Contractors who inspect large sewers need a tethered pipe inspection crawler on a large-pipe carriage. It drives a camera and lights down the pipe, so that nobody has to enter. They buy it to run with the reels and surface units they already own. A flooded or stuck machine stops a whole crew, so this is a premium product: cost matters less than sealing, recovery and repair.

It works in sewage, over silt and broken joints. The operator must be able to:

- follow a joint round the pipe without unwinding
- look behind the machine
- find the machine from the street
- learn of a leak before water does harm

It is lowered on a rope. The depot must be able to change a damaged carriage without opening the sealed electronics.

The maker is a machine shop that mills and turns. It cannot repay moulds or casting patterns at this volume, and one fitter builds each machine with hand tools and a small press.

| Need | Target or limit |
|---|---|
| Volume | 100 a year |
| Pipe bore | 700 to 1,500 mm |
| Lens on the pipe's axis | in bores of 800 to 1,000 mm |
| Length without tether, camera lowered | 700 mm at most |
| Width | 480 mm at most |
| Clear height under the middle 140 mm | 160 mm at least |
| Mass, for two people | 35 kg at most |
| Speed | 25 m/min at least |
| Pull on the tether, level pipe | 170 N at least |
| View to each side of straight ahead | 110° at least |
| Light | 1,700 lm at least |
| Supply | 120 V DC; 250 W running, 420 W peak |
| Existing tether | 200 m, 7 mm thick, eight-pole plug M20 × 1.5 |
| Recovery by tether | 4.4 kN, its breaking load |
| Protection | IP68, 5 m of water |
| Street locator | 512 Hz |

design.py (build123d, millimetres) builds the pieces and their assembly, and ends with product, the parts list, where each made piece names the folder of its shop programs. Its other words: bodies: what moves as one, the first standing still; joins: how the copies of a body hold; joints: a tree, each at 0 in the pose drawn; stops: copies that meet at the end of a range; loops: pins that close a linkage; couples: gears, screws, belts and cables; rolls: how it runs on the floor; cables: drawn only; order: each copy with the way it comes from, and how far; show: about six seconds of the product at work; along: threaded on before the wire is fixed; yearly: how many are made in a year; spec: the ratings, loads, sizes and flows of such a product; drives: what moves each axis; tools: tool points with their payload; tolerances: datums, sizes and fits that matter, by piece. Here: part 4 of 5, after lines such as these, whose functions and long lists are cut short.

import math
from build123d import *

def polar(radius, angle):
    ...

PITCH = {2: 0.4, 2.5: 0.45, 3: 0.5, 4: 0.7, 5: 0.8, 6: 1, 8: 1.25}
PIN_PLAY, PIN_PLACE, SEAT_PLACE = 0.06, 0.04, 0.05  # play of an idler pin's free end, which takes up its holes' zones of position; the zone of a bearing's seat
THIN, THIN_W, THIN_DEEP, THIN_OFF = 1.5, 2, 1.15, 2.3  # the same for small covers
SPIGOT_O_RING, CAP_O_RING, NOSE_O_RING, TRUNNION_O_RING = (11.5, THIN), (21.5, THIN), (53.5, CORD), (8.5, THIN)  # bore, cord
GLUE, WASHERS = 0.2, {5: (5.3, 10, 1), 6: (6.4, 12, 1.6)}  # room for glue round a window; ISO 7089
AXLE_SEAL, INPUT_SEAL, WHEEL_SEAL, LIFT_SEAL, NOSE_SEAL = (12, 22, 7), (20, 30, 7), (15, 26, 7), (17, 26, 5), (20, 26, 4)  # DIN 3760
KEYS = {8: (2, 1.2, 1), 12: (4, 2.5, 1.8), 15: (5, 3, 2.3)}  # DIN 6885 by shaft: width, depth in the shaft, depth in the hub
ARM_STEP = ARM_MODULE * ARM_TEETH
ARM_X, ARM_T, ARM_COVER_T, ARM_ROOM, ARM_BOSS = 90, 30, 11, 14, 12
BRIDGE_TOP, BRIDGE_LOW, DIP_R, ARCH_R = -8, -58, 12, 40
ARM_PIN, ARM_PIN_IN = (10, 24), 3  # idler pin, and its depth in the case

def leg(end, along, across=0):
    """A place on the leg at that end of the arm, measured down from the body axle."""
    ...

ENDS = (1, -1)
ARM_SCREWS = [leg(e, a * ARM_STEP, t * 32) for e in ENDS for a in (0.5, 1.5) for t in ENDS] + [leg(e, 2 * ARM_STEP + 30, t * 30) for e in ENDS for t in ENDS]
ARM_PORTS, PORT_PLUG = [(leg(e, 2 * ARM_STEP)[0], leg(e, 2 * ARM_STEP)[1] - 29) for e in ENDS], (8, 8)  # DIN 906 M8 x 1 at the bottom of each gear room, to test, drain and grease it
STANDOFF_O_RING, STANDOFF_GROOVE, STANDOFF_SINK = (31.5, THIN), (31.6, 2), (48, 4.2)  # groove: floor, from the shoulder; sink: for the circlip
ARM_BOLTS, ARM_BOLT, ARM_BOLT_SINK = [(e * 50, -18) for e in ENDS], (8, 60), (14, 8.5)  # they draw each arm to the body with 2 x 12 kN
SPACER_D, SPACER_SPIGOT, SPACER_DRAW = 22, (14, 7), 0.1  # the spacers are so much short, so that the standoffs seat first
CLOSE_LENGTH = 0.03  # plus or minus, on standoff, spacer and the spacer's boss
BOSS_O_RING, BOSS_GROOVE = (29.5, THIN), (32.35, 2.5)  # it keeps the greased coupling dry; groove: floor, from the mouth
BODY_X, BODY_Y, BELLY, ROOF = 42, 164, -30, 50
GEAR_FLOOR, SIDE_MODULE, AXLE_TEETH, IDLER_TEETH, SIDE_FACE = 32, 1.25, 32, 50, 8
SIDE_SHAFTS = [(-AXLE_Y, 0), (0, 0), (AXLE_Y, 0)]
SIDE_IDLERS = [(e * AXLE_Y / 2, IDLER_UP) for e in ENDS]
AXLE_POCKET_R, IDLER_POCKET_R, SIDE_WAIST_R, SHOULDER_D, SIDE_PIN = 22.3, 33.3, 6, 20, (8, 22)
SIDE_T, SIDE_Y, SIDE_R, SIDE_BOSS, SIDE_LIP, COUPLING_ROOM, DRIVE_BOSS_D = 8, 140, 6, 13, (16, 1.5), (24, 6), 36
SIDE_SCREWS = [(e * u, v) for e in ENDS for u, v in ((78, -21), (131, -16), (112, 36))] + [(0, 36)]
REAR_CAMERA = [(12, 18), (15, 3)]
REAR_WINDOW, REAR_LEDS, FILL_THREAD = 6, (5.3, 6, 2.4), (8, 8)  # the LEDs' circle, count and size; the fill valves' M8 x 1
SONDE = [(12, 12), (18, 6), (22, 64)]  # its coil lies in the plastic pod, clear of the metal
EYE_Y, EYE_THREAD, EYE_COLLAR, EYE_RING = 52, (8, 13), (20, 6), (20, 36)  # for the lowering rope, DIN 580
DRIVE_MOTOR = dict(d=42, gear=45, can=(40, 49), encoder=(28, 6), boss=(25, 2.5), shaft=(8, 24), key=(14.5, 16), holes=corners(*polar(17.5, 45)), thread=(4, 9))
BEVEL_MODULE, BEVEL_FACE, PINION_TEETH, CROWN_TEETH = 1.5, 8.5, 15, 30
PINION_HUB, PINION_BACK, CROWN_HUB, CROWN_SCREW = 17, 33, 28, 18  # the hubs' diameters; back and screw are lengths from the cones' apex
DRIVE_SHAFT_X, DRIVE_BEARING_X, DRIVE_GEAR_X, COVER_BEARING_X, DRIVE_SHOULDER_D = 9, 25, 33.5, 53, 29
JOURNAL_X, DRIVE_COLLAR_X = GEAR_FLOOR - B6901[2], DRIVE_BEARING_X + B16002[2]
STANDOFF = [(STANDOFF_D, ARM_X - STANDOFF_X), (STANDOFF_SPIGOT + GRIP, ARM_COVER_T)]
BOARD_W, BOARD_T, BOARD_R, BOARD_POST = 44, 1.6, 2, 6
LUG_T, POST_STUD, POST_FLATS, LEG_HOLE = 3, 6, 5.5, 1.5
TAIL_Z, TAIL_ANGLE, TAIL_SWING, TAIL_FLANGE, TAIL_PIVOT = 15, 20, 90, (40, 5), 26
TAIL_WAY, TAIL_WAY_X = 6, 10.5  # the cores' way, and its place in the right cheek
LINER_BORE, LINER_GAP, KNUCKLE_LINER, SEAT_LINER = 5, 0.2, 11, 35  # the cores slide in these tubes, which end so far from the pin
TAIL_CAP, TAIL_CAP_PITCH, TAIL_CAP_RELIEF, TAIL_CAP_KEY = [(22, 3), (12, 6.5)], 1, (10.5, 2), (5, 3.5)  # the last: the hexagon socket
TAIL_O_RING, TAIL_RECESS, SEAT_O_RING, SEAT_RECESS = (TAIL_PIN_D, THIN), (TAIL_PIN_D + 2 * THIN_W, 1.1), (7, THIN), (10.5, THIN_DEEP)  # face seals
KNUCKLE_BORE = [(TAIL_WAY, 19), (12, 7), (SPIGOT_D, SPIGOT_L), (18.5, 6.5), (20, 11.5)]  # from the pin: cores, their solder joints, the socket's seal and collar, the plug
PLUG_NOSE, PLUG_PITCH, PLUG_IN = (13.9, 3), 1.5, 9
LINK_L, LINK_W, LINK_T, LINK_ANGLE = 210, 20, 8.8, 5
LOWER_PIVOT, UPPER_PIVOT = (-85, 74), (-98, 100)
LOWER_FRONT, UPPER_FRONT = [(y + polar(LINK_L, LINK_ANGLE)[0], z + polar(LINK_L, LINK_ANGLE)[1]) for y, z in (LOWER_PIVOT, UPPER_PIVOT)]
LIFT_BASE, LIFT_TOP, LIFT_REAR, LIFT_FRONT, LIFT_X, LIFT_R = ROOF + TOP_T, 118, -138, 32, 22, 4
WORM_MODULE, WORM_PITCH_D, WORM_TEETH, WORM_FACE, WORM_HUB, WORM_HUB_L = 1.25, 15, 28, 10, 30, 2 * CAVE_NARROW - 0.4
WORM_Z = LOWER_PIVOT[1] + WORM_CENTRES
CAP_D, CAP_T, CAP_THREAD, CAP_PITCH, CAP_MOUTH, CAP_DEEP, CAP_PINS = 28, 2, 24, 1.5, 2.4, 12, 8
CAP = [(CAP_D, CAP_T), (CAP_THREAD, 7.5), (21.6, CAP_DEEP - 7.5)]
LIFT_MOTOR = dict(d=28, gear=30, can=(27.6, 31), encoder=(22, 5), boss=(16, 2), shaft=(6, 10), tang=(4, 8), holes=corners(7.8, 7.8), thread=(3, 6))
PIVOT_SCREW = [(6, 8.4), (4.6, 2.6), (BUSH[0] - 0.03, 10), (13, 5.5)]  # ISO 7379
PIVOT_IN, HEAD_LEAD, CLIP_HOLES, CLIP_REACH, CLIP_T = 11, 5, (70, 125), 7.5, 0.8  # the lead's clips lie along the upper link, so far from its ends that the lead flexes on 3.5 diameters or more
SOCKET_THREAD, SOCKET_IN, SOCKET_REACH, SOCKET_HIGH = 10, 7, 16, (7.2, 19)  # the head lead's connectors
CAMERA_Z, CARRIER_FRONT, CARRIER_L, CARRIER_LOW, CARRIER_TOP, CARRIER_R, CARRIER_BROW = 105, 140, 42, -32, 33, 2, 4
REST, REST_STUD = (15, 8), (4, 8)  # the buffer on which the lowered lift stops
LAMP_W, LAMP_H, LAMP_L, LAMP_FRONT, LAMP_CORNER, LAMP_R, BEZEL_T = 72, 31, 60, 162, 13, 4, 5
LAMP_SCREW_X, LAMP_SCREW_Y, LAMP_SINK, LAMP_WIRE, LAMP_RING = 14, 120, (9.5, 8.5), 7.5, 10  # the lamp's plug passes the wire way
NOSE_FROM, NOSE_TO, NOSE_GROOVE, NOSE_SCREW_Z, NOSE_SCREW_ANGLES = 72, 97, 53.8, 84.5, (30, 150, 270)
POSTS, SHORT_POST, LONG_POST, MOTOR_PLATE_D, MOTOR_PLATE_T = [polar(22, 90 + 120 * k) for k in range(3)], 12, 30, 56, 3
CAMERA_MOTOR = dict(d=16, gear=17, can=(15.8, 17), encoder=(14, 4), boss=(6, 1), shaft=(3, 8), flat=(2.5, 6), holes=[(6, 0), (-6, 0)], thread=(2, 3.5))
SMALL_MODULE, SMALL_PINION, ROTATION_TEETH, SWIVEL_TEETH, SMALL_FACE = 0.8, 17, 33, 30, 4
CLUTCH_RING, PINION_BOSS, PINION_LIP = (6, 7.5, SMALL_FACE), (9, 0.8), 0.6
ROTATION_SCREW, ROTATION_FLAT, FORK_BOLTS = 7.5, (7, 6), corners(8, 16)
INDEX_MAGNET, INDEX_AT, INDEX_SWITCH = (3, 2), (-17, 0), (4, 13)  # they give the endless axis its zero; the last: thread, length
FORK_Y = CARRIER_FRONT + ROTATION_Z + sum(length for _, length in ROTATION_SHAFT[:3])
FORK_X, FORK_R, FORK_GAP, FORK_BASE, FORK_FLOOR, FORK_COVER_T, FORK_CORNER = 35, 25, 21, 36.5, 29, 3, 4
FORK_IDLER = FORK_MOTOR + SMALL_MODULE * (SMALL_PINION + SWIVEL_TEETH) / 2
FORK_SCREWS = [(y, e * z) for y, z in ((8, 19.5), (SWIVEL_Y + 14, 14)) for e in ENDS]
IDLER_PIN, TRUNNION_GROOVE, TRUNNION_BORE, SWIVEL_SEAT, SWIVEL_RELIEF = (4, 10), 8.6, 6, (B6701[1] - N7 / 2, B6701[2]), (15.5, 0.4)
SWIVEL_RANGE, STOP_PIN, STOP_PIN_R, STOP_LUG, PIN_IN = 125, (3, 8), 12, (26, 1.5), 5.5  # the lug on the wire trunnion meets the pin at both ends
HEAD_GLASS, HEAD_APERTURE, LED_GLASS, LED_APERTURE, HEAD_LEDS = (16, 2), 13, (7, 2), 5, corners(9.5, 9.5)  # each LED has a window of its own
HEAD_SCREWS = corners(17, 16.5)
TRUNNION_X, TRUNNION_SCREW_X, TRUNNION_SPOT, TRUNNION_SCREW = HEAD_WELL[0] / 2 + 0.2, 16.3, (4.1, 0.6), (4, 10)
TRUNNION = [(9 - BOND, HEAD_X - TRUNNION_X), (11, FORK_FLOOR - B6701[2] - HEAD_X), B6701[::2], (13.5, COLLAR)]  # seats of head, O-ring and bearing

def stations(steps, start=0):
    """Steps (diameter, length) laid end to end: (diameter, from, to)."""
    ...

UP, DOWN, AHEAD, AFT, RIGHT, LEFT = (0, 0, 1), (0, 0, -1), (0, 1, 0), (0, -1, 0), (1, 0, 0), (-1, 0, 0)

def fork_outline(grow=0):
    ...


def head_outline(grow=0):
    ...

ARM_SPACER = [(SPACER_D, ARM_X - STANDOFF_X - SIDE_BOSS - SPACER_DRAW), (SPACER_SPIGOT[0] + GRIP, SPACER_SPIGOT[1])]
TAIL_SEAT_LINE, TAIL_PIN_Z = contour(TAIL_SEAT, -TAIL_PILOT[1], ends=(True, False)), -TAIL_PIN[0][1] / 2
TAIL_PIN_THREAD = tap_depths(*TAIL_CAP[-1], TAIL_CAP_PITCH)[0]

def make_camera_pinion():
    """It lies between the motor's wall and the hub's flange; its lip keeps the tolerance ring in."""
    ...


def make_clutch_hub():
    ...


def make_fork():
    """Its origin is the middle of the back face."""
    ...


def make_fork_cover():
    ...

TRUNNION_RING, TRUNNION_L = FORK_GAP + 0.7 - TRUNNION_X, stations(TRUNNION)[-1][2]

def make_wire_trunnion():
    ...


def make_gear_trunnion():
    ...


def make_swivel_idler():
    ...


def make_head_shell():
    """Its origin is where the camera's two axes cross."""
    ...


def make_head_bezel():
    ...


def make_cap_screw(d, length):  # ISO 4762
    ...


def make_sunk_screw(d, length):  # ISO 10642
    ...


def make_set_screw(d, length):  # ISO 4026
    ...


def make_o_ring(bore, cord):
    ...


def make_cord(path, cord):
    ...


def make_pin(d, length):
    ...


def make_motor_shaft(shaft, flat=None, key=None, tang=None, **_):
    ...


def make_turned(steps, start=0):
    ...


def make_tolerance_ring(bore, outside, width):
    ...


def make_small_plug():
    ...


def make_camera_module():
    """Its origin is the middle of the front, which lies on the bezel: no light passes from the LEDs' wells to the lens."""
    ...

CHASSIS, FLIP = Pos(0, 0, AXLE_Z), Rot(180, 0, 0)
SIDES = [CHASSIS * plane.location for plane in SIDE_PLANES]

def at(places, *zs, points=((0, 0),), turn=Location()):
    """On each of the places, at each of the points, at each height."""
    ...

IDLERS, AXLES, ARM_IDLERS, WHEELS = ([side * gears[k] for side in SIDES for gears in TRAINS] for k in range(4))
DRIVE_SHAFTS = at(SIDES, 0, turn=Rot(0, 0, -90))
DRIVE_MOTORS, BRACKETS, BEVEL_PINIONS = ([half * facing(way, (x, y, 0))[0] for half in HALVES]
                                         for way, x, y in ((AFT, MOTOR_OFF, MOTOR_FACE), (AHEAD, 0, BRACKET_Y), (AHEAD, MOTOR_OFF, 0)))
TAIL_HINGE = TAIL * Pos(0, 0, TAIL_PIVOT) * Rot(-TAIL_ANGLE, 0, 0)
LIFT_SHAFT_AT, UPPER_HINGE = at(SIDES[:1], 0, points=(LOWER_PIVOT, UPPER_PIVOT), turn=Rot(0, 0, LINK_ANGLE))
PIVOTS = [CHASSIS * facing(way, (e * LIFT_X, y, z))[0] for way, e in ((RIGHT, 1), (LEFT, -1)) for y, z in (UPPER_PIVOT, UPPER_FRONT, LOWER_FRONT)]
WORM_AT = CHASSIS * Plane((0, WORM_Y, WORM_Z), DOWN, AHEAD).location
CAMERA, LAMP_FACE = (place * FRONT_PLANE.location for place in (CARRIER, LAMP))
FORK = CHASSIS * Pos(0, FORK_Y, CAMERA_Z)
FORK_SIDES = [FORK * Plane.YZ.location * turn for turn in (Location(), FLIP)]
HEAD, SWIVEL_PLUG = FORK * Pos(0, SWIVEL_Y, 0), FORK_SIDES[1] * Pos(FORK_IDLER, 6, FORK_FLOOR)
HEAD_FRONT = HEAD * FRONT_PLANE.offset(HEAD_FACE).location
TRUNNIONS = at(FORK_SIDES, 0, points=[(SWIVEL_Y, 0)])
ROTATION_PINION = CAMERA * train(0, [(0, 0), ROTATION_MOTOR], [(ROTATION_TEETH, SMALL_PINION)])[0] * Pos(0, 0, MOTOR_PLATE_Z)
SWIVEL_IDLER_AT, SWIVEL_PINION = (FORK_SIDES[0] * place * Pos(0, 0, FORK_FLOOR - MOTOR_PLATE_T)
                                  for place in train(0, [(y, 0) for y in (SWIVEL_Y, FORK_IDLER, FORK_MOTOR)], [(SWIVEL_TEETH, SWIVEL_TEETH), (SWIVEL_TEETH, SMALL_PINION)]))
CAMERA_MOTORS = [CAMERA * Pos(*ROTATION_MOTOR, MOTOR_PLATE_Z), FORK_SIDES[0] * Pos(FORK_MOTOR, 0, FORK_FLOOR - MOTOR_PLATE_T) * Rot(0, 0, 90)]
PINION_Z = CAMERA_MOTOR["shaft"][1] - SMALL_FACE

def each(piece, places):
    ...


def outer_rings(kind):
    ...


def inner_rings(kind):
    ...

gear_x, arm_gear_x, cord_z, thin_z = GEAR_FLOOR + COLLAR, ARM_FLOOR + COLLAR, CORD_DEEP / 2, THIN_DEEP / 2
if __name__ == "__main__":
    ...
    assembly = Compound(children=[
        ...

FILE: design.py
        *each(make_motor_shaft(**CAMERA_MOTOR), [ROTATION_PINION, SWIVEL_PINION]),  # Camera motor shaft
        *each(make_sunk_screw(2, 6), at(CAMERA_MOTORS, MOTOR_PLATE_T, points=CAMERA_MOTOR["holes"])),  # Camera motor screw
        *each(make_camera_pinion(), at([ROTATION_PINION, SWIVEL_PINION], PINION_Z)),  # Camera pinion
        *each(make_clutch_hub(), at([ROTATION_PINION, SWIVEL_PINION], PINION_Z - PINION_BOSS[1])),  # Clutch hub
        *each(make_tolerance_ring(*CLUTCH_RING), at([ROTATION_PINION, SWIVEL_PINION], PINION_Z + (SMALL_FACE + PINION_LIP - PINION_BOSS[1]) / 2)),  # Clutch ring

        FORK * make_fork(),  # Fork-1
        *each(make_cap_screw(3, 40), at([CAMERA], FORK_Y - CARRIER_FRONT + FORK_BASE, points=FORK_BOLTS)),  # Fork screw
        *each(make_fork_cover(), at(FORK_SIDES, FORK_X)),  # Fork cover
        *each(make_cord(fork_outline(THIN_OFF), THIN), at(FORK_SIDES, FORK_X - thin_z)),  # Fork seal cord
        *each(make_sunk_screw(3, 8), at(FORK_SIDES, FORK_X + FORK_COVER_T, points=FORK_SCREWS)),  # Fork cover screw
        *outer_rings("Swivel"),  # Swivel bearing outer ring
        *inner_rings("Swivel"),  # Swivel bearing inner ring
        TRUNNIONS[0] * Pos(0, 0, TRUNNION_X) * make_gear_trunnion(),  # Gear trunnion-1
        TRUNNIONS[1] * Pos(0, 0, TRUNNION_X) * make_wire_trunnion(),  # Wire trunnion-1
        *each(make_o_ring(*TRUNNION_O_RING), at(TRUNNIONS, TRUNNION_X + TRUNNION_RING + THIN_W / 2)),  # Trunnion O-ring
        SWIVEL_IDLER_AT * Pos(0, 0, PINION_Z) * make_swivel_idler(),  # Swivel idler-1
        FORK_SIDES[0] * Pos(FORK_IDLER, 0, FORK_FLOOR - PIN_IN) * make_pin(*IDLER_PIN),  # Swivel idler pin-1
        TRUNNIONS[1] * Pos(-STOP_PIN_R, 0, FORK_FLOOR - PIN_IN) * make_pin(*STOP_PIN),  # Swivel stop pin-1
        SWIVEL_PLUG * make_small_plug(),  # Swivel motor plug-1
        *each(make_set_screw(*TRUNNION_SCREW), at([HEAD], TRUNNION_SPOT[1] - TRUNNION[0][0] / 2 - TRUNNION_SCREW[1], points=[(e * TRUNNION_SCREW_X, 0) for e in ENDS], turn=FLIP)),  # Trunnion set screw
        HEAD * make_head_shell(),  # Head shell-1
        HEAD_FRONT * make_camera_module(),  # Camera module-1
        HEAD_FRONT * make_head_bezel(),  # Head bezel-1
        HEAD_FRONT * Pos(0, 0, GLUE) * make_turned([HEAD_GLASS]),  # Head glass-1
        *each(make_turned([LED_GLASS]), at([HEAD_FRONT], GLUE, points=HEAD_LEDS)),  # LED glass
        HEAD_FRONT * Pos(0, 0, -thin_z) * make_cord(head_outline(THIN_OFF), THIN),  # Head seal cord-1
        *each(make_sunk_screw(2.5, 10), at([HEAD_FRONT], BEZEL_T, points=HEAD_SCREWS)),  # Head bezel screw
    ])


# ---- The product

def nth(k, *names, of=1):
    """The copies of those pieces at the k-th place, which has 'of' of each."""
    return [f"{name}-{k * of + n + 1}" for name in names for n in range(of)]


def all_of(count, *names):
    return nth(0, *names, of=count)


def bearing(kind, k, of=1):
    return nth(k, f"{kind} bearing outer ring", f"{kind} bearing inner ring", of=of)


def point(place, *xyz):
    return [round(v, 3) for v in (place * Pos(*xyz)).position]


def way(place, *xyz):
    return [round(v, 4) for v in (place * Pos(*xyz)).position - place.position]


def thread(d, start, end, male=False, pitch=None):
    return {"male": male, "d": d, "pitch": pitch or PITCH[d], "from": list(start), "to": list(end)}


def made(material, finish, *names):
    return {name: {"folder": name.lower().replace(" ", "_"), "material": material, "finish": finish} for name in names}


def bought(what, *names, **more):
    return {name: {"bought": what, **more} for name in names}


def gear_motor(what, name, sizes, grams, shaft_grams):
    d, deep = sizes["thread"]
    return {**bought(what, name, material="steel", finish="grey zinc steel", grams=grams, threads=[thread(d, (x, y, 0), (x, y, -deep)) for x, y in sizes["holes"]]),
            **bought(what, f"{name} shaft", material="steel C45", finish="steel", grams=shaft_grams)}


def post(length, name, grams):
    threads = [thread(3, (0, 0, -0.75), (0, 0, -POST_STUD), True), thread(3, (0, 0, length), (0, 0, length - min(POST_STUD, length - 1.5)))]
    return bought(f"male-female hexagon standoff M3 x {length} + 6, 5.5 across flats, brass", name, material="brass", finish="brass", grams=grams, threads=threads)


ALUMINIUM, ANODISED, STAINLESS = "aluminium 6061-T6", "silver anodised aluminium", "stainless steel"
RUBBER, STEEL = dict(material="rubber NBR", finish="black rubber"), dict(material="steel C45", finish="steel")
SPRING, HARD = dict(material="spring steel", finish="blackened spring steel"), dict(material="bearing steel 100Cr6", finish="bright steel")
GLASS, METAL = dict(material="glass", finish="clear"), dict(material="stainless steel 316", finish=STAINLESS)
PIECES = {
    **made(ALUMINIUM, ANODISED, "Body", "Top cover", "Arm cover", "Arm case", "Rim", "Rim ring", "Lift housing", "Lift cap", "Lower link", "Upper link", "Carrier",
           "Lamp housing", "Lamp bezel", "Camera barrel", "Camera nose", "Fork", "Head shell", "Arm spacer"),
    **made(ALUMINIUM, "aluminium", "Motor bracket", "Lift motor bracket", "Motor plate"),
    **made("stainless steel 304", STAINLESS, "Side cover", "Bottom cover", "Fork cover", "Head bezel", "Plate shim"),
    **made("stainless steel 316", STAINLESS, "Standoff", "Hub", "Tail seat", "Tail knuckle", "Tail cap", "Lift shaft", "Rotation shaft", "Wire trunnion", "Gear trunnion"),
    **made("stainless steel 420", STAINLESS, "Drive shaft", "Body axle", "Input shaft", "Wheel shaft", "Tail pin", "Clutch hub"),
    **made("case-hardening steel 16MnCr5", "steel", "Drive gear", "Axle gear", "Body idler", "Arm gear", "Arm idler"),
    **made("alloy steel 42CrMo4", "steel", "Worm"), **made("phosphor bronze", "bronze", "Swivel idler"), **made("brass C360", "brass", "Rotation gear", "Camera pinion"),
    **made("mild steel S235", "#262a33 paint", "Cross plate"),
    **made("FR4", "green", "Drive board", "Control board", "Camera board", "Lamp board"),
    **gear_motor("coreless planetary gear motor 42 mm, 24 V, 80 W, 65:1, 92 rpm, 6 N m, encoder, keyed shaft 8, bolt circle 35", "Drive motor", DRIVE_MOTOR, 720, 12),
    **gear_motor("planetary gear motor 28 mm, 24 V, 22 rpm, 1.2 N m, encoder, shaft 6 with two flats", "Lift motor", LIFT_MOTOR, 190, 3),
    **gear_motor("planetary gear motor 16 mm, 12 V, 12 rpm, 0.3 N m, 0.6 N m for a moment, encoder", "Camera motor", CAMERA_MOTOR, 38, 0.6),
    **bought("straight bevel gear, module 1.5, 15 teeth, bore 8 with keyway, hub ground to 15, hardened steel", "Bevel pinion", **STEEL, grams=24),
    **bought("straight bevel gear, module 1.5, 30 teeth, bore 15 with keyway, hardened steel", "Bevel wheel", **STEEL, grams=79,
             threads=[thread(4, (CROWN_HUB / 2, 0, CROWN_SCREW), (7.5 + KEYS[15][2], 0, CROWN_SCREW))]),
    **bought("throated worm wheel, module 1.25, 28 teeth, for a single-start worm at 25 centres, CuSn12Ni, bored to 22 H7", "Worm wheel", material="phosphor bronze", finish="bronze"),
    **bought("tolerance ring 20 x 22 x 18, torque limiter, slips at 25 N m", "Tolerance ring", material="stainless spring steel", finish=STAINLESS, grams=4),
    **bought("tolerance ring 6 x 7.5 x 4, torque limiter, slips at 0.5 N m", "Clutch ring", material="stainless spring steel", finish=STAINLESS, grams=0.15),
    **bought("oiled sintered bronze bush 10 x 14 x 8, ISO 2795", "Worm bush", material="sintered bronze", finish="bronze"),
    **{f"Worm bearing {ring} ring": {"bought": "angular contact ball bearing 708A, 8 x 22 x 7, 30 degrees, of a pair back to back", **HARD, "grams": grams} for ring, grams in (("outer", 8), ("inner", 4))},
    **bought("deep groove ball bearing 16002, 15 x 32 x 8", "Drive bearing outer ring", "Drive bearing inner ring", **HARD, grams=13),
    **{f"{kind} bearing {ring} ring": {"bought": f"BEARING {number}"} for ring in ("outer", "inner")
       for kind, number in (("Pinion", 6902), ("Axle", 6901), ("Input", 6902), ("Wheel", 6002), ("Cover", 6902), ("Lift", 6803), ("Rotation", 6902))},
    **bought("thin ball bearing 6701, 12 x 18 x 4", "Swivel bearing outer ring", "Swivel bearing inner ring", **HARD, grams=1.5),
    **bought("drawn cup needle bearing HK0808, 8 x 12 x 8", "Body idler bearing cup", "Body idler bearing needles", **HARD, grams=1.4),
    **bought("drawn cup needle bearing HK1012, 10 x 14 x 12", "Arm idler bearing cup", "Arm idler bearing needles", **HARD, grams=2.4),
    **{name: {"bought": "rotary shaft seal {} x {} x {}, type A with pressure lip for 3 bar and stainless spring, nbr".format(*size), **RUBBER, "grams": grams} for name, size, grams in (
        ("Axle seal", AXLE_SEAL, 4.2), ("Input seal", INPUT_SEAL, 7), ("Wheel seal", WHEEL_SEAL, 5.5), ("Lift seal", LIFT_SEAL, 3), ("Nose seal", NOSE_SEAL, 2.3))},
    **bought("O-ring cord 2 mm, NBR 70, spliced to a ring", "Side seal cord", "Body seal cord", "Lift seal cord", **RUBBER),
    **bought("O-ring cord 1.5 mm, NBR 70, spliced to a ring", "Arm seal cord", "Lamp seal cord", "Fork seal cord", "Head seal cord", **RUBBER),
    **{f"{name} O-ring": {"bought": "ORING {}x{}".format(*size)} for name, size in (
        ("Spigot", SPIGOT_O_RING), ("Cap", CAP_O_RING), ("Nose", NOSE_O_RING), ("Trunnion", TRUNNION_O_RING), ("Tail", TAIL_O_RING), ("Standoff", STANDOFF_O_RING), ("Boss", BOSS_O_RING),
        ("Seat", SEAT_O_RING), ("Lamp", (LAMP_RING, THIN)))},
    **{name: {"bought": "hardened and ground pin {} h6 x {}, bearing steel".format(*size), **HARD} for name, size in (
        ("Body idler pin", SIDE_PIN), ("Arm idler pin", ARM_PIN), ("Swivel idler pin", IDLER_PIN), ("Swivel stop pin", STOP_PIN))},
    **bought("self-adhesive silica gel capsule 12 x 18, 1 g", "Desiccant", material="PA6", finish="white plastic", grams=1.6),
    **{f"{name} liner": {"bought": f"PTFE tube {TAIL_WAY} x {LINER_BORE}, cut to {length}, as a cable bush", "material": "PTFE", "finish": "white plastic"} for name, length in (("Knuckle", KNUCKLE_LINER), ("Seat", SEAT_LINER))},
    **bought("rubber sleeve 5 x 9 x 5, NBR", "Rotor sleeve", **RUBBER),
    **bought("polyamide buffer foot 15 x 8 with stainless stud M4 x 8", "Lift rest", material="PA6", finish="black plastic", grams=3, threads=[thread(REST_STUD[0], (0, 0, 0), (0, 0, REST_STUD[1]), True)]),
    **bought("stainless eye bolt DIN 580 M8 x 13, 140 kg", "Lowering eye", **METAL, threads=[thread(EYE_THREAD[0], (0, 0, 0), (0, 0, -EYE_THREAD[1]), True)]),
    **bought("taper screw plug DIN906 M8x1, stainless, hexagon socket 4", "Arm plug", **METAL, threads=[thread(PORT_PLUG[0], (0, 0, 0), (0, 0, -PORT_PLUG[1]), True, 1)]),
    **bought("parallel key DIN6885 A 2 x 2 x 16, steel C45", "Motor key", **STEEL),
    **bought("parallel key DIN6885 A 5 x 5 x 14, steel C45", "Bevel wheel key", **STEEL),
    **bought("square-ended parallel key DIN6885 B 4 x 4 x 8, steel C45", "Axle key", **STEEL),
    **bought("square-ended parallel key DIN6885 B 4 x 4 x 8, stainless", "Link key", **METAL),
    **bought("square-ended parallel key DIN6885 B 5 x 5 x 8, steel C45", "Arm gear key", **STEEL),
    **bought("parallel key DIN6885 A 5 x 5 x 14, stainless", "Hub key", **METAL),
    **bought("parallel key DIN6885 A 5 x 5 x 18, steel C45", "Drive gear key", **STEEL),
    **bought("stainless shaft circlip DIN 471 12 x 1, groove 11.5 x 1.1", "Link circlip", material="stainless spring steel", finish=STAINLESS),
    **bought("shaft circlip DIN 471 15 x 1, groove 14.3 x 1.1", "Input circlip", **SPRING),
    **bought("shaft circlip DIN 471 34 x 1.5, groove 32.3 x 1.6", "Standoff circlip", **SPRING),
    **bought("two-turn spiral shaft circlip 15 x 1 without lugs, groove 14.3 x 1.1", "Rotation circlip", **SPRING),
    **bought("bore circlip DIN 472 28 x 1.2, groove 29.4 x 1.3", "Nose circlip", **SPRING),
    **bought("flanged plain bush 8 x 10 x 9.5, flange 15, plastic", "Pivot bush", material="PA6", finish="dark grey plastic", grams=0.55),
    **post(BOARD_POST, "Board post", 1.5), **post(SHORT_POST, "Short post", 2.7), **post(LONG_POST, "Long post", 6.7),
    **bought("pneumatic tyre 2.50-4 with inner tube, block tread, 220 x 60, 75 kg", "Tyre", material="rubber", finish="black rubber", grams=560),
    **bought("pneumatic tyre 2.50-4 with inner tube, block tread, 220 x 60, 75 kg", "Inner tube", material="butyl rubber", finish="black rubber", grams=130, flexible=True),
    **bought("isolated DC/DC converter module, 120 V to 24 V, 500 W, fused input", "Converter", material="aluminium", finish="black paint", grams=85),
    **bought("thick-film power resistor 4.7 ohm, TO-247, insulated base", "Brake resistor", material="ceramic", finish="black plastic", grams=4),
    **bought("surface-mount automotive changeover relay 14 x 13 x 10.5, 20 A, coil 12 V 0.64 W", "Motor relay", material="PA6-GF30", finish="black plastic", grams=4),
    **bought("crimp ring terminal M3, tinned copper", "Earth terminal", material="copper", finish="tin"),
    **bought("locating sonde 512 Hz, 12 V, 0.5 W, potted in a plastic pod with a stud M12 x 1", "Sonde", material="PA6-GF30", finish="black plastic", grams=60,
             threads=[thread(SONDE[0][0], (0, 0, 0), (0, 0, -SONDE[0][1]), True, 1)]),
    **bought("magnetoresistive position sensor M4 x 0.5, 3.3 V, 2 mT, with lead and plug", "Index sensor", material="brass", finish="nickel", grams=2,
             threads=[thread(INDEX_SWITCH[0], (0, 0, 0), (0, 0, INDEX_SWITCH[1]), True, 0.5)]),
    **bought("neodymium magnet 3 x 2, N45", "Index magnet", material="steel", finish="nickel"),
    **bought("keyed six-pole in-line plug and socket, pitch 1 mm, 50 V 1 A", "Swivel motor plug", material="PA6", finish="white plastic"),
    **bought("sealed wide-angle rear camera M12 x 1 with a ring of six white LEDs, 100 lm, 12 V, 2 W", "Rear camera", material="aluminium", finish="black paint", grams=12,
             threads=[thread(12, (0, 0, 0), (0, 0, -REAR_CAMERA[0][1]), True, 1)]),
    **bought("tank valve M8 x 1 with cap, nickel-plated brass", "Fill valve", material="brass", finish="nickel", grams=11, threads=[thread(FILL_THREAD[0], (0, 0, 0), (0, 0, -FILL_THREAD[1]), True, 1)]),
    **bought("sealed eight-pole socket insert, 14 mm, with O-ring groove, keyed collar and solder cups, 250 V 5 A", "Tether socket", material="PA6-GF30", finish="black plastic", grams=4),
    **bought("underwater eight-pole tether plug M20 x 1.5 with O-ring, lock and aramid anchor, 250 V 5 A", "Tether plug", **METAL, grams=130,
             threads=[thread(KNUCKLE_BORE[-1][0], (0, 0, 0), (0, 0, -PLUG_IN), True, PLUG_PITCH)]),
    **bought("sealed six-pole bulkhead connector M10 x 1 with right-angle plug, 60 V 3 A", "Body connector", "Carrier connector", **METAL, grams=16,
             threads=[thread(SOCKET_THREAD, (0, 0, 0), (0, 0, -SOCKET_IN), True, 1)]),
    **bought("capsule slip ring 12.4 mm, twelve ways, 2 A", "Slip ring", "Slip ring rotor", material="PC", finish="black plastic", grams=4),
    **bought("colour camera module, 3x zoom, autofocus, four dimmable LEDs, serial control, rear socket, 12 V, 2 W", "Camera module", material="aluminium", finish="black paint", grams=30),
    **bought("insulating thermal pad 0.5 mm, 3 W/mK, die-cut", "Lamp thermal pad", material="silicone rubber", finish="grey rubber", grams=1.3),
    **bought("LED collimator lens 16 mm, 30 degrees, polycarbonate", "Lamp lens", material="PC", finish="clear"),
    **bought("toughened glass window 17 x 2", "Lamp glass", **GLASS), **bought("toughened glass window 16 x 2", "Head glass", **GLASS), **bought("toughened glass window 7 x 2", "LED glass", **GLASS),
    **bought("stainless shoulder screw, shoulder 8 x 10, thread M6", "Pivot screw", **METAL, threads=[thread(6, (0, 0, -PIVOT_SCREW[1][1]), (0, 0, -PIVOT_IN), True)]),
    **bought("stainless P-clip 5 mm, 8 wide, M3", "Cable clip", **METAL),
    **bought("ISO7040 M6", "Cross plate nut", **METAL), **bought("ISO7089 M6", "Wheel washer", **METAL), **bought("ISO7089 M5", "Worm washer", **METAL),
    **{f"{name} screw": {"bought": what, **METAL} for what, names in {
        "ISO10642 M2x6": ["Camera motor"], "ISO10642 M2.5x10": ["Head bezel"], "ISO10642 M3x8": ["Nose", "Fork cover"], "ISO10642 M3x10": ["Bottom cover", "Lamp bezel"],
        "ISO4762 M3x6": ["Cap lock"], "ISO4762 M3x40": ["Fork"], "ISO7380 M4x20": ["Drive motor"], "ISO10642 M4x12": ["Rim ring"],
        "ISO10642 M4x16": ["Side cover", "Top cover"], "ISO10642 M4x20": ["Arm"], "ISO4762 M4x12": ["Tail", "Lift bracket"], "ISO4762 M4x20": ["Lift housing"],
        "ISO4762 M4x45": ["Barrel"], "ISO4762 M4x50": ["Motor bracket"], "ISO4762 M5x8": ["Worm"], "ISO4762 M5x16": ["Hub"], "ISO4762 M5x30": ["Lamp"], "ISO4762 M6x16": ["Wheel"], "ISO7045 M2x5": ["Slip ring"],
        "ISO7045 M2x6": ["Lamp board"], "ISO7045 M3x5": ["Board"], "ISO7045 M3x6": ["Camera board", "Earth"], "ISO7045 M3x8": ["Converter", "Cable clip"], "ISO7045 M3x10": ["Resistor", "Lift motor"],
        "ISO4026 M3x4": ["Rotation set"], "ISO4026 M3x6": ["Socket set"], "ISO4026 M4x4": ["Bevel wheel set"], "ISO4026 M4x10": ["Trunnion set"]}.items() for name in names},
    **bought("ISO4762 M6x40", "Cross plate bolt", **METAL), **bought("ISO4762 M8x60", "Arm bolt", **METAL)}
PIECES["Lift cap"]["threads"] = [thread(CAP_THREAD, (0, 0, CAP_MOUTH), (0, 0, CAP[1][1]), True, CAP_PITCH)]
PIECES["Lift housing"]["threads"] = [thread(CAP_THREAD, *[(0, LIFT_REAR + y, WORM_Z - LIFT_BASE) for y in (CAP_MOUTH, CAP_DEEP - 2.5)], pitch=CAP_PITCH)]
PIECES["Tail cap"]["threads"] = [thread(TAIL_CAP[-1][0], (0, 0, TAIL_CAP[0][1] + TAIL_CAP_RELIEF[1]), (0, 0, stations(TAIL_CAP)[-1][2]), True, TAIL_CAP_PITCH)]
PIECES["Tail pin"]["threads"] = [thread(TAIL_CAP[-1][0], (0, 0, TAIL_PIN_Z), (0, 0, TAIL_PIN_Z + TAIL_PIN_THREAD), pitch=TAIL_CAP_PITCH)]


def bores(zone, places):
    return [{"at": list(place), "size": "H7", "position": zone} for place in places]


def gear_wall(face, pins, seats):
    """A wall of a gear room: its pin holes and bearing seats are bored in one set-up, and measured from the joint's face and the first two pin holes."""
    return {"general": "ISO 2768-mK", "datums": [face, *pins[:2]], "features": bores(PIN_PLACE, pins) + bores(SEAT_PLACE, seats)}


def close_length(d, length):
    """A turned piece from its end face to its shoulder."""
    return {"general": "ISO 2768-mK", "datums": [[d / 2 - 2, 0, 0]], "features": [{"at": [d / 2 - 2, 0, length], "place": CLOSE_LENGTH}]}


TOLERANCES = {
    "Body": gear_wall((BODY_X, 0, ROOF - 5), *[[(e * (GEAR_FLOOR - 2), u, v) for e in ENDS for u, v in places] for places in (SIDE_IDLERS, SIDE_SHAFTS)]),
    "Side cover": gear_wall((0, ROOF - 5, 0), *[[(u, v, 2) for u, v in places] for places in (SIDE_IDLERS, SIDE_SHAFTS)]),
    **{name: gear_wall((0, BRIDGE_TOP - 5, face), *[[(*leg(e, k * ARM_STEP), z) for e in ENDS] for k in (1, 2)])
       for name, face, z in (("Arm cover", ARM_COVER_T, ARM_COVER_T - 2), ("Arm case", 0, ARM_ROOM + 2))},
    "Standoff": close_length(*STANDOFF[0]), "Arm spacer": close_length(*ARM_SPACER[0])}
TOLERANCES["Side cover"]["features"] += [{"at": [u + SPACER_D / 2 - 2, v, SIDE_T + SIDE_BOSS], "place": CLOSE_LENGTH} for u, v in ARM_BOLTS]

BODIES, JOINTS, COUPLES, JOINS, DRIVES = {"frame": ["Body-1"]}, [], [], [], []


def hinge(name, place, copies, on="frame", axis=RIGHT, **more):
    BODIES[name] = copies
    JOINTS.append({"name": name, "type": "hinge", "on": on, "moves": name, "at": point(place), "axis": axis, **more})


def geared(follows, drive, ratio, follower, driver):
    COUPLES.append({"follows": follows, "drive": drive, "ratio": ratio, "between": [follower, driver]})


def join(how, *pairs):
    JOINS.extend([a, b, how] for a, b in pairs)


def mounted(kind, k, housing, shaft):
    join("press", *zip(bearing(kind, k), (housing, shaft)))


def shaft_bearing(kind, k, shaft):
    """Only the turning inner ring is pressed."""
    join("press", (bearing(kind, k)[1], shaft))


CORNERS = ["right front", "right rear", "left rear", "left front"]
for s, side in enumerate(("right", "left")):
    shaft, cover = f"{side} drive shaft", f"Side cover-{s + 1}"
    hinge(shaft, DRIVE_SHAFTS[s], nth(s, "Drive shaft", "Bevel wheel", "Bevel wheel key", "Bevel wheel set screw", "Drive gear", "Drive gear key", "Drive bearing inner ring", "Cover bearing inner ring"))
    hinge(f"{side} motor", DRIVE_MOTORS[s], nth(s, "Drive motor shaft", "Bevel pinion", "Motor key", "Pinion bearing inner ring"), axis=AHEAD)
    shaft_bearing("Pinion", s, f"Bevel pinion-{s + 1}")
    join("glue", nth(s, "Bevel pinion", "Drive motor shaft"), nth(s, "Drive gear", "Drive shaft"))  # retaining compound keeps the keys from hammering
    for kind in ("Drive", "Cover"):
        shaft_bearing(kind, s, f"Drive shaft-{s + 1}")
    for k in (2 * s, 2 * s + 1):
        corner, n = CORNERS[k], k + 1
        hinge(f"{corner} wheel", WHEELS[k], nth(k, "Wheel shaft", "Hub", "Hub key", "Rim", "Rim ring", "Tyre", "Inner tube", "Wheel washer", "Wheel screw") + nth(k + 4, "Arm gear", "Arm gear key")
              + nth(k, "Hub screw", of=4) + nth(k, "Rim ring screw", of=6) + nth(k, "Wheel bearing inner ring", of=2))
        hinge(f"{corner} arm idler", ARM_IDLERS[k], nth(k, "Arm idler", "Arm idler bearing cup"))
        hinge(f"{corner} input", AXLES[k], nth(k, "Input shaft", "Arm gear", "Arm gear key", "Input circlip") + nth(k, "Input bearing inner ring", of=2))
        hinge(f"{corner} axle", AXLES[k], nth(k, "Body axle", "Axle gear", "Axle key") + nth(k, "Axle bearing inner ring", of=2))
        hinge(f"{corner} idler", IDLERS[k], nth(k, "Body idler", "Body idler bearing cup"))
        gears = [(f"{corner} wheel", f"Arm gear-{n + 4}"), (f"{corner} arm idler", f"Arm idler-{n}"), (f"{corner} input", f"Arm gear-{n}"), (f"{corner} input", f"Input shaft-{n}"),
                 (f"{corner} axle", f"Body axle-{n}"), (f"{corner} axle", f"Axle gear-{n}"), (f"{corner} idler", f"Body idler-{n}"), (shaft, f"Drive gear-{s + 1}")]
        for (outer, a), (inner, b), ratio in zip(gears, gears[1:], (-1, -1, None, 1, None, -AXLE_TEETH / IDLER_TEETH, -IDLER_TEETH / AXLE_TEETH)):
            if ratio:
                geared(inner, outer, ratio, b, a) if "rear" in corner else geared(outer, inner, 1 / ratio, a, b)
        for j in (0, 1):
            for kind, name in (("Axle", "Body axle"), ("Input", "Input shaft"), ("Wheel", "Wheel shaft")):
                shaft_bearing(kind, 2 * k + j, f"{name}-{n}")
            join("press", (f"Wheel seal-{2 * k + j + 1}", f"Arm case-{s + 1}"))
        join("press", (f"Axle seal-{n}", cover), (f"Body idler pin-{n}", "Body-1"), (f"Standoff-{n}", f"Arm cover-{s + 1}"), (f"Arm idler pin-{n}", f"Arm cover-{s + 1}"),
             nth(k, "Input seal", "Standoff"), nth(k, "Body idler bearing cup", "Body idler"), nth(k, "Arm idler bearing cup", "Arm idler"))
        join("press", (f"Arm spacer-{n}", f"Arm cover-{s + 1}"))
        join("glue", nth(k, "Axle gear", "Body axle"), nth(k, "Arm gear", "Input shaft"), (f"Arm gear-{n + 4}", f"Wheel shaft-{n}"))  # retaining compound, as above
        join("press", nth(k, "Tyre", "Rim"))  # the tube's air presses the beads to the rim
    geared(f"{side} motor", shaft, -CROWN_TEETH / PINION_TEETH, *nth(s, "Bevel pinion", "Bevel wheel"))
    DRIVES.append({"joint": f"{side} rear wheel", "by": nth(s, "Drive motor", "Drive motor shaft"), "rated": 11, "peak": 20, "speed": 276})

# The lift stops below on its rest, and above where the links meet.
LINK_BASE = Vector(UPPER_PIVOT) - Vector(LOWER_PIVOT)
LIFT_LOW_ANGLE = math.degrees(math.asin((LOWER_FRONT[1] - LOWER_PIVOT[1] - (CAMERA_Z + CARRIER_LOW - REST[1] - LIFT_BASE)) / LINK_L))
LIFT_TOP_ANGLE = math.degrees(math.atan2(-LINK_BASE.X, LINK_BASE.Y) + math.acos(LINK_W / LINK_BASE.length))
LIFT_RANGE, TAIL_RANGE = [round(angle - LINK_ANGLE, 2) for angle in (LIFT_LOW_ANGLE, LIFT_TOP_ANGLE)], [-TAIL_ANGLE, TAIL_SWING - TAIL_ANGLE]
hinge("tail", TAIL_HINGE, nth(0, "Tail knuckle", "Knuckle liner", "Tether socket", "Spigot O-ring", "Socket set screw", "Tether plug") + all_of(2, "Tail O-ring"), axis=LEFT, range=TAIL_RANGE,
      holds_by=["Tail O-ring-1", "Tail seat-1"])
hinge("lift", LIFT_SHAFT_AT, nth(0, "Lift shaft", "Worm wheel", "Tolerance ring") + all_of(2, "Lower link", "Link key", "Link circlip", "Lift bearing inner ring") + ["Pivot bush-3", "Pivot bush-6"], range=LIFT_RANGE)
hinge("worm", WORM_AT, nth(0, "Worm", "Worm washer", "Worm screw", "Lift motor shaft") + all_of(2, "Worm bearing inner ring"), axis=AHEAD)
for s, side in enumerate(("right", "left")):
    hinge(f"{side} upper link", PIVOTS[3 * s], nth(s, "Upper link") + nth(s, "Pivot bush", of=3)[:2] + all_of(2, "Cable clip", "Cable clip screw") * (side == "right"))
    join("press", *zip(nth(s, "Pivot bush", of=3), nth(s, "Upper link", "Upper link", "Lower link")), (f"Lift seal-{s + 1}", "Lift housing-1"))
    join("glue", (("Gear trunnion-1", "Wire trunnion-1")[s], "Head shell-1"), (f"Trunnion set screw-{s + 1}", "Head shell-1"))  # a weak sealant, which a puller breaks
    mounted("Worm", s, "Lift housing-1", "Worm-1")
    mounted("Lift", s, "Lift housing-1", "Lift shaft-1")
    mounted("Rotation", s, "Camera nose-1", "Rotation shaft-1")
    mounted("Swivel", s, "Fork-1", ("Gear trunnion-1", "Wire trunnion-1")[s])

hinge("carrier", PIVOTS[2], nth(0, "Carrier", "Lamp housing", "Lamp O-ring", "Lamp thermal pad", "Lamp board", "Lamp bezel", "Lamp seal cord", "Camera barrel", "Camera nose", "Nose O-ring", "Nose circlip", "Nose seal",
                                "Motor plate", "Camera board", "Slip ring", "Camera motor", "Carrier connector", "Lift rest", "Index sensor", "Desiccant") + nth(1, "Spigot O-ring", "Fill valve")
      + all_of(2, "Lamp screw", "Lamp board screw", "Rotation bearing outer ring", "Slip ring screw", "Camera motor screw") + all_of(4, "Lamp bezel screw", "Barrel screw")
      + all_of(3, "Lamp lens", "Lamp glass", "Nose screw", "Short post", "Long post", "Camera board screw") + [f"Pivot screw-{n}" for n in (2, 3, 5, 6)], on="lift")
hinge("camera rotation", FORK, nth(0, "Rotation shaft", "Rotation circlip", "Rotation gear", "Rotation set screw", "Index magnet", "Slip ring rotor", "Rotor sleeve", "Fork", "Swivel idler pin", "Swivel stop pin", "Swivel motor plug")
      + ["Spigot O-ring-3", "Camera motor-2"]
      + all_of(2, "Rotation bearing inner ring", "Fork cover", "Fork seal cord", "Swivel bearing outer ring") + nth(1, "Camera motor screw", of=2) + all_of(4, "Fork screw") + all_of(8, "Fork cover screw"),
      on="carrier", axis=AHEAD)
hinge("rotation motor", ROTATION_PINION, nth(0, "Camera motor shaft", "Clutch hub", "Clutch ring", "Camera pinion"), on="carrier", axis=AHEAD)
hinge("camera swivel", HEAD, nth(0, "Head shell", "Gear trunnion", "Wire trunnion", "Camera module", "Head bezel", "Head glass", "Head seal cord")
      + all_of(2, "Swivel bearing inner ring", "Trunnion O-ring", "Trunnion set screw") + all_of(4, "Head bezel screw", "LED glass"), on="camera rotation", range=[-SWIVEL_RANGE, SWIVEL_RANGE])
hinge("swivel idler", SWIVEL_IDLER_AT, ["Swivel idler-1"], on="camera rotation")
hinge("swivel motor", SWIVEL_PINION, nth(1, "Camera motor shaft", "Clutch hub", "Clutch ring", "Camera pinion"), on="camera rotation")
geared("worm", "lift", WORM_TEETH, "Worm-1", "Worm wheel-1")
geared("rotation motor", "camera rotation", -ROTATION_TEETH / SMALL_PINION, "Camera pinion-1", "Rotation gear-1")
geared("swivel idler", "camera swivel", -1, "Swivel idler-1", "Gear trunnion-1")
geared("swivel motor", "swivel idler", -SWIVEL_TEETH / SMALL_PINION, "Camera pinion-2", "Swivel idler-1")
join("press", nth(0, "Nose seal", "Camera nose"), nth(0, "Swivel idler pin", "Fork"), nth(0, "Swivel stop pin", "Fork"), nth(0, "Worm bush", "Lift housing"),
     nth(0, "Tolerance ring", "Worm wheel"), nth(0, "Tolerance ring", "Lift shaft"), nth(0, "Rotor sleeve", "Slip ring rotor"), nth(0, "Rotor sleeve", "Rotation shaft"))
join("press", nth(0, "Knuckle liner", "Tail knuckle"), nth(0, "Seat liner", "Tail seat"), nth(0, "Seat liner", "Body"), *[nth(k, "Clutch ring", name) for k in range(2) for name in ("Camera pinion", "Clutch hub")])
join("snap", nth(0, "Nose circlip", "Camera nose"), nth(0, "Rotation circlip", "Rotation shaft"), *[(clip, "Lift shaft-1") for clip in all_of(2, "Link circlip")],
     *[nth(k, *pair) for k in range(4) for pair in (("Input circlip", "Input shaft"), ("Standoff circlip", "Standoff"))])
join("solder", nth(0, "Brake resistor", "Drive board"), *[(relay, "Drive board-1") for relay in all_of(2, "Motor relay")])
join("glue", nth(0, "Index magnet", "Rotation gear"), nth(0, "Swivel motor plug", "Fork"), nth(0, "Desiccant", "Motor plate"), *[(glass, "Head bezel-1") for glass in ["Head glass-1", *all_of(4, "LED glass")]],
     *[nth(k, "Clutch hub", "Camera motor shaft") for k in range(2)],
     *[(f"Lamp {name}-{n}", f"Lamp {to}-1") for name, to in (("glass", "bezel"), ("lens", "board")) for n in (1, 2, 3)])
# Threads that pierce a sealed wall are set in thread sealant
join("glue", *[(screw, "Lift housing-1") for screw in ("Pivot screw-1", "Pivot screw-4")], nth(0, "Rear camera", "Body"), nth(0, "Fill valve", "Body"), nth(0, "Sonde", "Body"),
     nth(0, "Body connector", "Top cover"), nth(0, "Carrier connector", "Carrier"), ("Fill valve-2", "Carrier-1"), nth(0, "Socket set screw", "Tail knuckle"),
     *[(f"Arm plug-{k + 1}", f"Arm cover-{k // 2 + 1}") for k in range(4)])
# Screws that turn with a shaft, or on which a link turns, are set in medium thread locker; so are the other screws, which are not listed
join("glue", *[(f"Pivot screw-{n}", "Carrier-1") for n in (2, 3, 5, 6)], *[nth(k, "Wheel screw", "Wheel shaft") for k in range(4)], *[nth(s, "Bevel wheel set screw", "Bevel wheel") for s in (0, 1)],
     nth(0, "Worm screw", "Worm"), nth(0, "Rotation set screw", "Rotation gear"), nth(0, "Tail cap", "Tail pin"))
join("glue", nth(0, "Lowering eye", "Top cover"))  # medium thread locker, against the rope's twist
DRIVES += [{"joint": "lift", "by": nth(0, "Lift motor", "Lift motor shaft"), "rated": 14, "peak": 19, "speed": 4.7, "brake": True},
           {"joint": "camera rotation", "by": nth(0, "Camera motor", "Camera motor shaft"), "rated": 0.55, "peak": 0.9, "speed": 37},
           {"joint": "camera swivel", "by": nth(1, "Camera motor", "Camera motor shaft"), "rated": 0.47, "peak": 0.8, "speed": 40}]


def put(copies, towards=UP, travel=80):
    return [{"put": [copies] if isinstance(copies, str) else copies, "from": towards, "travel": travel}]


def in_turn(copies, towards=UP, travel=80):
    return [step for copy in copies for step in put(copy, towards, travel)]


def unit(name, first, steps, towards=UP, travel=80, path=None):
    """Built aside on its first piece, then brought in."""
    move = {"put": [f"@{name}"], "path": path} if path else put(f"@{name}", towards, travel)[0]
    return [{"group": name, "steps": [{"put": [first] if isinstance(first, str) else first}, *steps]}, move]


def key_in(copy, place):
    return put(copy, way(place, 1, 0, 0), 15)


def side_order(s):
    """The bearings are pressed onto their shafts by the inner rings; body and cover then slide over the outer ones."""
    out, inward, both = way(SIDES[s], *UP), way(SIDES[s], *DOWN), (2 * s, 2 * s + 1)
    shafts = [(nth(s, "Drive shaft", "Drive gear key", "Drive gear"), DRIVE_SHAFTS[s], bearing("Drive", s), bearing("Cover", s))]
    shafts += [(nth(k, "Body axle", "Axle key", "Axle gear"), AXLES[k], bearing("Axle", 2 * k), bearing("Axle", 2 * k + 1)) for k in both]
    steps, cover = put(nth(s, "Body idler pin", of=2), out, 30), put(nth(s, "Axle seal", of=2), inward, 20)
    for (shaft, key, gear), place, inner, outer in shafts:
        steps += unit(f"geared {shaft.lower()}", shaft, put(inner, inward, 30) + key_in(key, place) + put(gear, out, 45) + put(outer, out, 35), out, 50)
    for k in both:
        steps += unit(f"idler {k + 1}", f"Body idler-{k + 1}", put(nth(k, "Body idler bearing cup", "Body idler bearing needles"), out, 15), out, 30)
    cover += put(f"Side seal cord-{s + 1}", inward, 10)
    return steps + unit(f"side cover {s + 1}", f"Side cover-{s + 1}", cover, out, 40) + put(nth(s, "Side cover screw", of=len(SIDE_SCREWS)), out, 25)


def bevel_order(s):
    key = {"put": [f"Bevel wheel key-{s + 1}"], "path": [[0, 0, -4], way(SIDES[s], 0, 0, -3), [0, 0, -40]]}
    wheel = {"put": [f"Bevel wheel-{s + 1}"], "path": [way(SIDES[s], 0, 0, DRIVE_SHAFT_X - JOURNAL_X - 0.2), [0, 0, -70]]}
    return [key, wheel] + put(f"Bevel wheel set screw-{s + 1}", DOWN, 40)


def motor_order(s):
    front = way(DRIVE_MOTORS[s], *UP)
    pinion = unit(f"pinion {s + 1}", f"Bevel pinion-{s + 1}", put(bearing("Pinion", s), way(DRIVE_MOTORS[s], *DOWN), 15), front, 15)
    bracket = unit(f"bracket {s + 1}", f"Motor bracket-{s + 1}", pinion, front, 30)
    steps = key_in(f"Motor key-{s + 1}", DRIVE_MOTORS[s]) + bracket + put(nth(s, "Drive motor screw", of=4), front, 30)
    return unit(f"motor {s + 1}", nth(s, "Drive motor", "Drive motor shaft"), steps, path=[way(DRIVE_MOTORS[s], 0, 0, -7), [0, 0, -70]]) + put(nth(s, "Motor bracket screw", of=4), DOWN, 65)


def arm_order(s):
    """A sleeve through the standoff backs the first inner ring while the input shaft is pressed in. The wheel seals go in last, over a thimble, with grease between them."""
    out, inward, steps, seals = way(SIDES[s], *UP), way(SIDES[s], *DOWN), [], []
    for k in (2 * s, 2 * s + 1):
        n = k + 1
        standoff = put(bearing("Input", 2 * k), inward, 45) + put(f"Input seal-{n}", inward, 35) + put(f"Input shaft-{n}", inward, 75) + put(bearing("Input", 2 * k + 1), out, 30) + put(f"Standoff O-ring-{n}", out, 30)
        standoff += put(f"Boss O-ring-{n}", inward, 10)
        steps += unit(f"standoff {n}", f"Standoff-{n}", standoff, inward, 35) + put(f"Standoff circlip-{n}", out, 25) + key_in(f"Arm gear key-{n}", AXLES[k]) + in_turn(nth(k, "Arm gear", "Input circlip", "Arm idler pin"), out, 30)
        steps += unit(f"arm idler {n}", f"Arm idler-{n}", put(nth(k, "Arm idler bearing cup", "Arm idler bearing needles"), out, 20), out, 30)
        shaft = put(bearing("Wheel", 2 * k), inward, 15) + key_in(f"Arm gear key-{n + 4}", WHEELS[k]) + put(f"Arm gear-{n + 4}", out, 70) + put(bearing("Wheel", 2 * k + 1), out, 55)
        steps += unit(f"wheel shaft {n}", f"Wheel shaft-{n}", shaft, out, 35)
        seals += in_turn(nth(k, "Wheel seal", of=2), out, 45)
    steps += unit(f"arm case {s + 1}", f"Arm case-{s + 1}", put(nth(s, "Arm seal cord", of=2), inward, 10), out, 70) + put(nth(s, "Arm screw", of=len(ARM_SCREWS)), inward, 30)
    steps += seals + put(nth(s, "Arm plug", "Arm spacer", of=2), inward, 15)
    return unit(f"arm {s + 1}", f"Arm cover-{s + 1}", steps, out, 40) + put(nth(s, "Arm bolt", of=2), out, 75)


def wheel_order(k):
    out, inward = way(WHEELS[k], *UP), way(WHEELS[k], *DOWN)
    steps = put(f"Hub-{k + 1}", inward, 15) + put(nth(k, "Hub screw", of=4), out, 65) + put(nth(k, "Tyre", "Inner tube"), out, 70) + put(f"Rim ring-{k + 1}", out, 30) + put(nth(k, "Rim ring screw", of=6), out, 30)
    return key_in(f"Hub key-{k + 1}", WHEELS[k]) + unit(f"wheel {k + 1}", f"Rim-{k + 1}", steps, out, 50) + in_turn(nth(k, "Wheel washer", "Wheel screw"), out, 70)


def link_order(s):
    out, inward, (rear, upper, lower) = way(SIDES[s], *UP), way(SIDES[s], *DOWN), nth(s, "Pivot bush", of=3)
    return (key_in(f"Link key-{s + 1}", LIFT_SHAFT_AT) + unit(f"lower link {s + 1}", f"Lower link-{s + 1}", put(lower, inward, 15), out, 20) + put(f"Link circlip-{s + 1}", out, 10)
            + unit(f"upper link {s + 1}", f"Upper link-{s + 1}", put([rear, upper], inward, 15), out, 20) + put(f"Pivot screw-{3 * s + 1}", out, 30))


def clutch_order(k, out):
    return unit(f"clutch {k + 1}", f"Camera pinion-{k + 1}", in_turn(nth(k, "Clutch ring", "Clutch hub"), out, 10), out, 20)


TAIL_AFT = way(TAIL_HINGE, *UP)
# The socket is soldered to its cores on the bench. A draw cord, laid through the pin's open end, takes them through the hinge as the socket goes home; their plugs go on in the body.
TAIL_STEPS = (unit("tail seat", "Tail seat-1", in_turn(nth(0, "Seat liner", "Seat O-ring"), AHEAD, 25), AFT, 25) + put(all_of(4, "Tail screw"), AFT, 45)
              + unit("knuckle", "Tail knuckle-1", put("Knuckle liner-1", TAIL_AFT, 50) + put("Tail O-ring-1", RIGHT, 15) + put("Tail O-ring-2", LEFT, 15), AFT, 35)
              + in_turn(["Tail O-ring-3", "Tail pin-1"], RIGHT, 40)
              + unit("socket", "Tether socket-1", put("Spigot O-ring-1", way(TAIL_HINGE, *DOWN), 10), TAIL_AFT, 35) + put("Socket set screw-1", way(TAIL_HINGE, *AFT), 15)
              + in_turn(["Tail O-ring-4", "Tail cap-1"], LEFT, 15))
WORM_STEPS = put(bearing("Worm", 1), AFT, 25) + put(bearing("Worm", 0), AFT, 15) + in_turn(nth(0, "Worm washer", "Worm screw"), AFT, 15)
LIFT_MOTOR_STEPS = put("Lift motor bracket-1", AFT, 30) + put(all_of(4, "Lift motor screw"), AFT, 30)
LIFT_STEPS = (put("Worm bush-1", AFT, 90) + unit("lift motor", nth(0, "Lift motor", "Lift motor shaft"), LIFT_MOTOR_STEPS, path=[[0, 2.5, 0], [0, 0, -70]])
              + put(all_of(2, "Lift bracket screw"), DOWN, 40) + unit("worm", "Worm-1", WORM_STEPS, AFT, 100)
              + unit("cap", "Lift cap-1", put("Cap O-ring-1", AHEAD, 20), AFT, 20) + put(all_of(2, "Cap lock screw"), AFT, 15)
              + unit("worm wheel", "Worm wheel-1", put("Tolerance ring-1", RIGHT, 25), DOWN, 45) + put("Lift shaft-1", RIGHT, 100)
              + [step for s, out in enumerate((RIGHT, LEFT)) for step in put(bearing("Lift", s), out, 35) + put(f"Lift seal-{s + 1}", out, 35)] + put("Lift seal cord-1", DOWN, 10))
FORK_STEPS = (put(nth(1, "Camera motor", "Camera motor shaft"), LEFT, 80) + put(nth(1, "Camera motor screw", of=2), RIGHT, 20) + clutch_order(1, RIGHT) + in_turn(["Swivel idler pin-1", "Swivel idler-1"], RIGHT, 20)
              + put(bearing("Swivel", 0), RIGHT, 15) + put(bearing("Swivel", 1), LEFT, 15) + put("Swivel stop pin-1", LEFT, 15))
# The slip ring's leads are threaded through the open fork and the wire trunnion, and plugged, before module and covers go on.
HEAD_STEPS = (put("Head shell-1", AHEAD, 70) + unit("gear trunnion", "Gear trunnion-1", put("Trunnion O-ring-1", LEFT, 15), RIGHT, 30)
              + unit("wire trunnion", "Wire trunnion-1", put("Trunnion O-ring-2", RIGHT, 15), LEFT, 30) + put(all_of(2, "Trunnion set screw"), DOWN, 35)
              + put("Swivel motor plug-1", LEFT, 15) + put("Camera module-1", AHEAD, 45) + put("Head seal cord-1", AHEAD, 10)
              + unit("head bezel", "Head bezel-1", put(["Head glass-1", *all_of(4, "LED glass")], AFT, 10), AHEAD, 15) + put(all_of(4, "Head bezel screw"), AHEAD, 15)
              + [step for s, out in enumerate((RIGHT, LEFT)) for step in in_turn(nth(s, "Fork seal cord", "Fork cover"), out, 10) + put(nth(s, "Fork cover screw", of=4), out, 15)])
PLATE_STEPS = (put("Index sensor-1", AFT, 20) + put(nth(0, "Camera motor", "Camera motor shaft"), AFT, 20) + put(all_of(2, "Camera motor screw"), AHEAD, 15) + clutch_order(0, AHEAD)
               + put(nth(0, "Slip ring", "Slip ring rotor"), AFT, 20) + put(all_of(2, "Slip ring screw"), AFT, 40) + put("Rotor sleeve-1", AHEAD, 10) + put("Desiccant-1", AFT, 25))
NOSE_STEPS = (put("Nose seal-1", AFT, 30) + put(bearing("Rotation", 1), AFT, 25) + put(bearing("Rotation", 0), AFT, 20) + put("Nose circlip-1", AFT, 10) + put("Nose O-ring-1", AFT, 10)
              + unit("rotation shaft", "Rotation shaft-1", put("Spigot O-ring-3", AHEAD, 10), AHEAD, 45) + put("Rotation circlip-1", AFT, 20)
              + unit("rotation gear", "Rotation gear-1", put("Index magnet-1", way(CAMERA, *LEFT), 10), AFT, 25) + key_in("Rotation set screw-1", CAMERA) + put(all_of(3, "Short post"), AFT, 25)
              + unit("motor plate", "Motor plate-1", PLATE_STEPS, AFT, 20) + put(all_of(3, "Long post"), AFT, 50) + put("Camera board-1", AFT, 15) + put(all_of(3, "Camera board screw"), AFT, 15)
              + unit("fork", "Fork-1", FORK_STEPS, AHEAD, 15) + put(all_of(4, "Fork screw"), AHEAD, 100) + HEAD_STEPS)
LAMP_STEPS = (in_turn(nth(0, "Lamp thermal pad", "Lamp board"), AHEAD, 20) + put(all_of(2, "Lamp board screw"), AHEAD, 25) + put(all_of(3, "Lamp lens"), AHEAD, 20) + put("Lamp seal cord-1", AHEAD, 10)
              + unit("lamp bezel", "Lamp bezel-1", put(all_of(3, "Lamp glass"), AFT, 10), AHEAD, 10) + put(all_of(4, "Lamp bezel screw"), AHEAD, 15) + put("Lamp O-ring-1", DOWN, 10))
CARRIER_STEPS = (put("Lift rest-1", DOWN, 15) + unit("lamp", "Lamp housing-1", LAMP_STEPS, UP, 15) + put(all_of(2, "Lamp screw"), UP, 45)
                 + unit("barrel", "Camera barrel-1", put("Spigot O-ring-2", AFT, 10), AHEAD, 35) + put(all_of(4, "Barrel screw"), AFT, 55) + put("Fill valve-2", AFT, 15))
# The head lead and the lamp's lead reach out of the barrel's mouth; they are plugged, and coil up behind the board as the nose goes in.
CAMERA_STEPS = (put("Carrier connector-1", RIGHT, 25) + unit("nose", "Camera nose-1", NOSE_STEPS, AHEAD, 80)
                + [step for k, angle in enumerate(NOSE_SCREW_ANGLES) for step in put(f"Nose screw-{k + 1}", way(CAMERA, *polar(1, angle), 0), 15)])
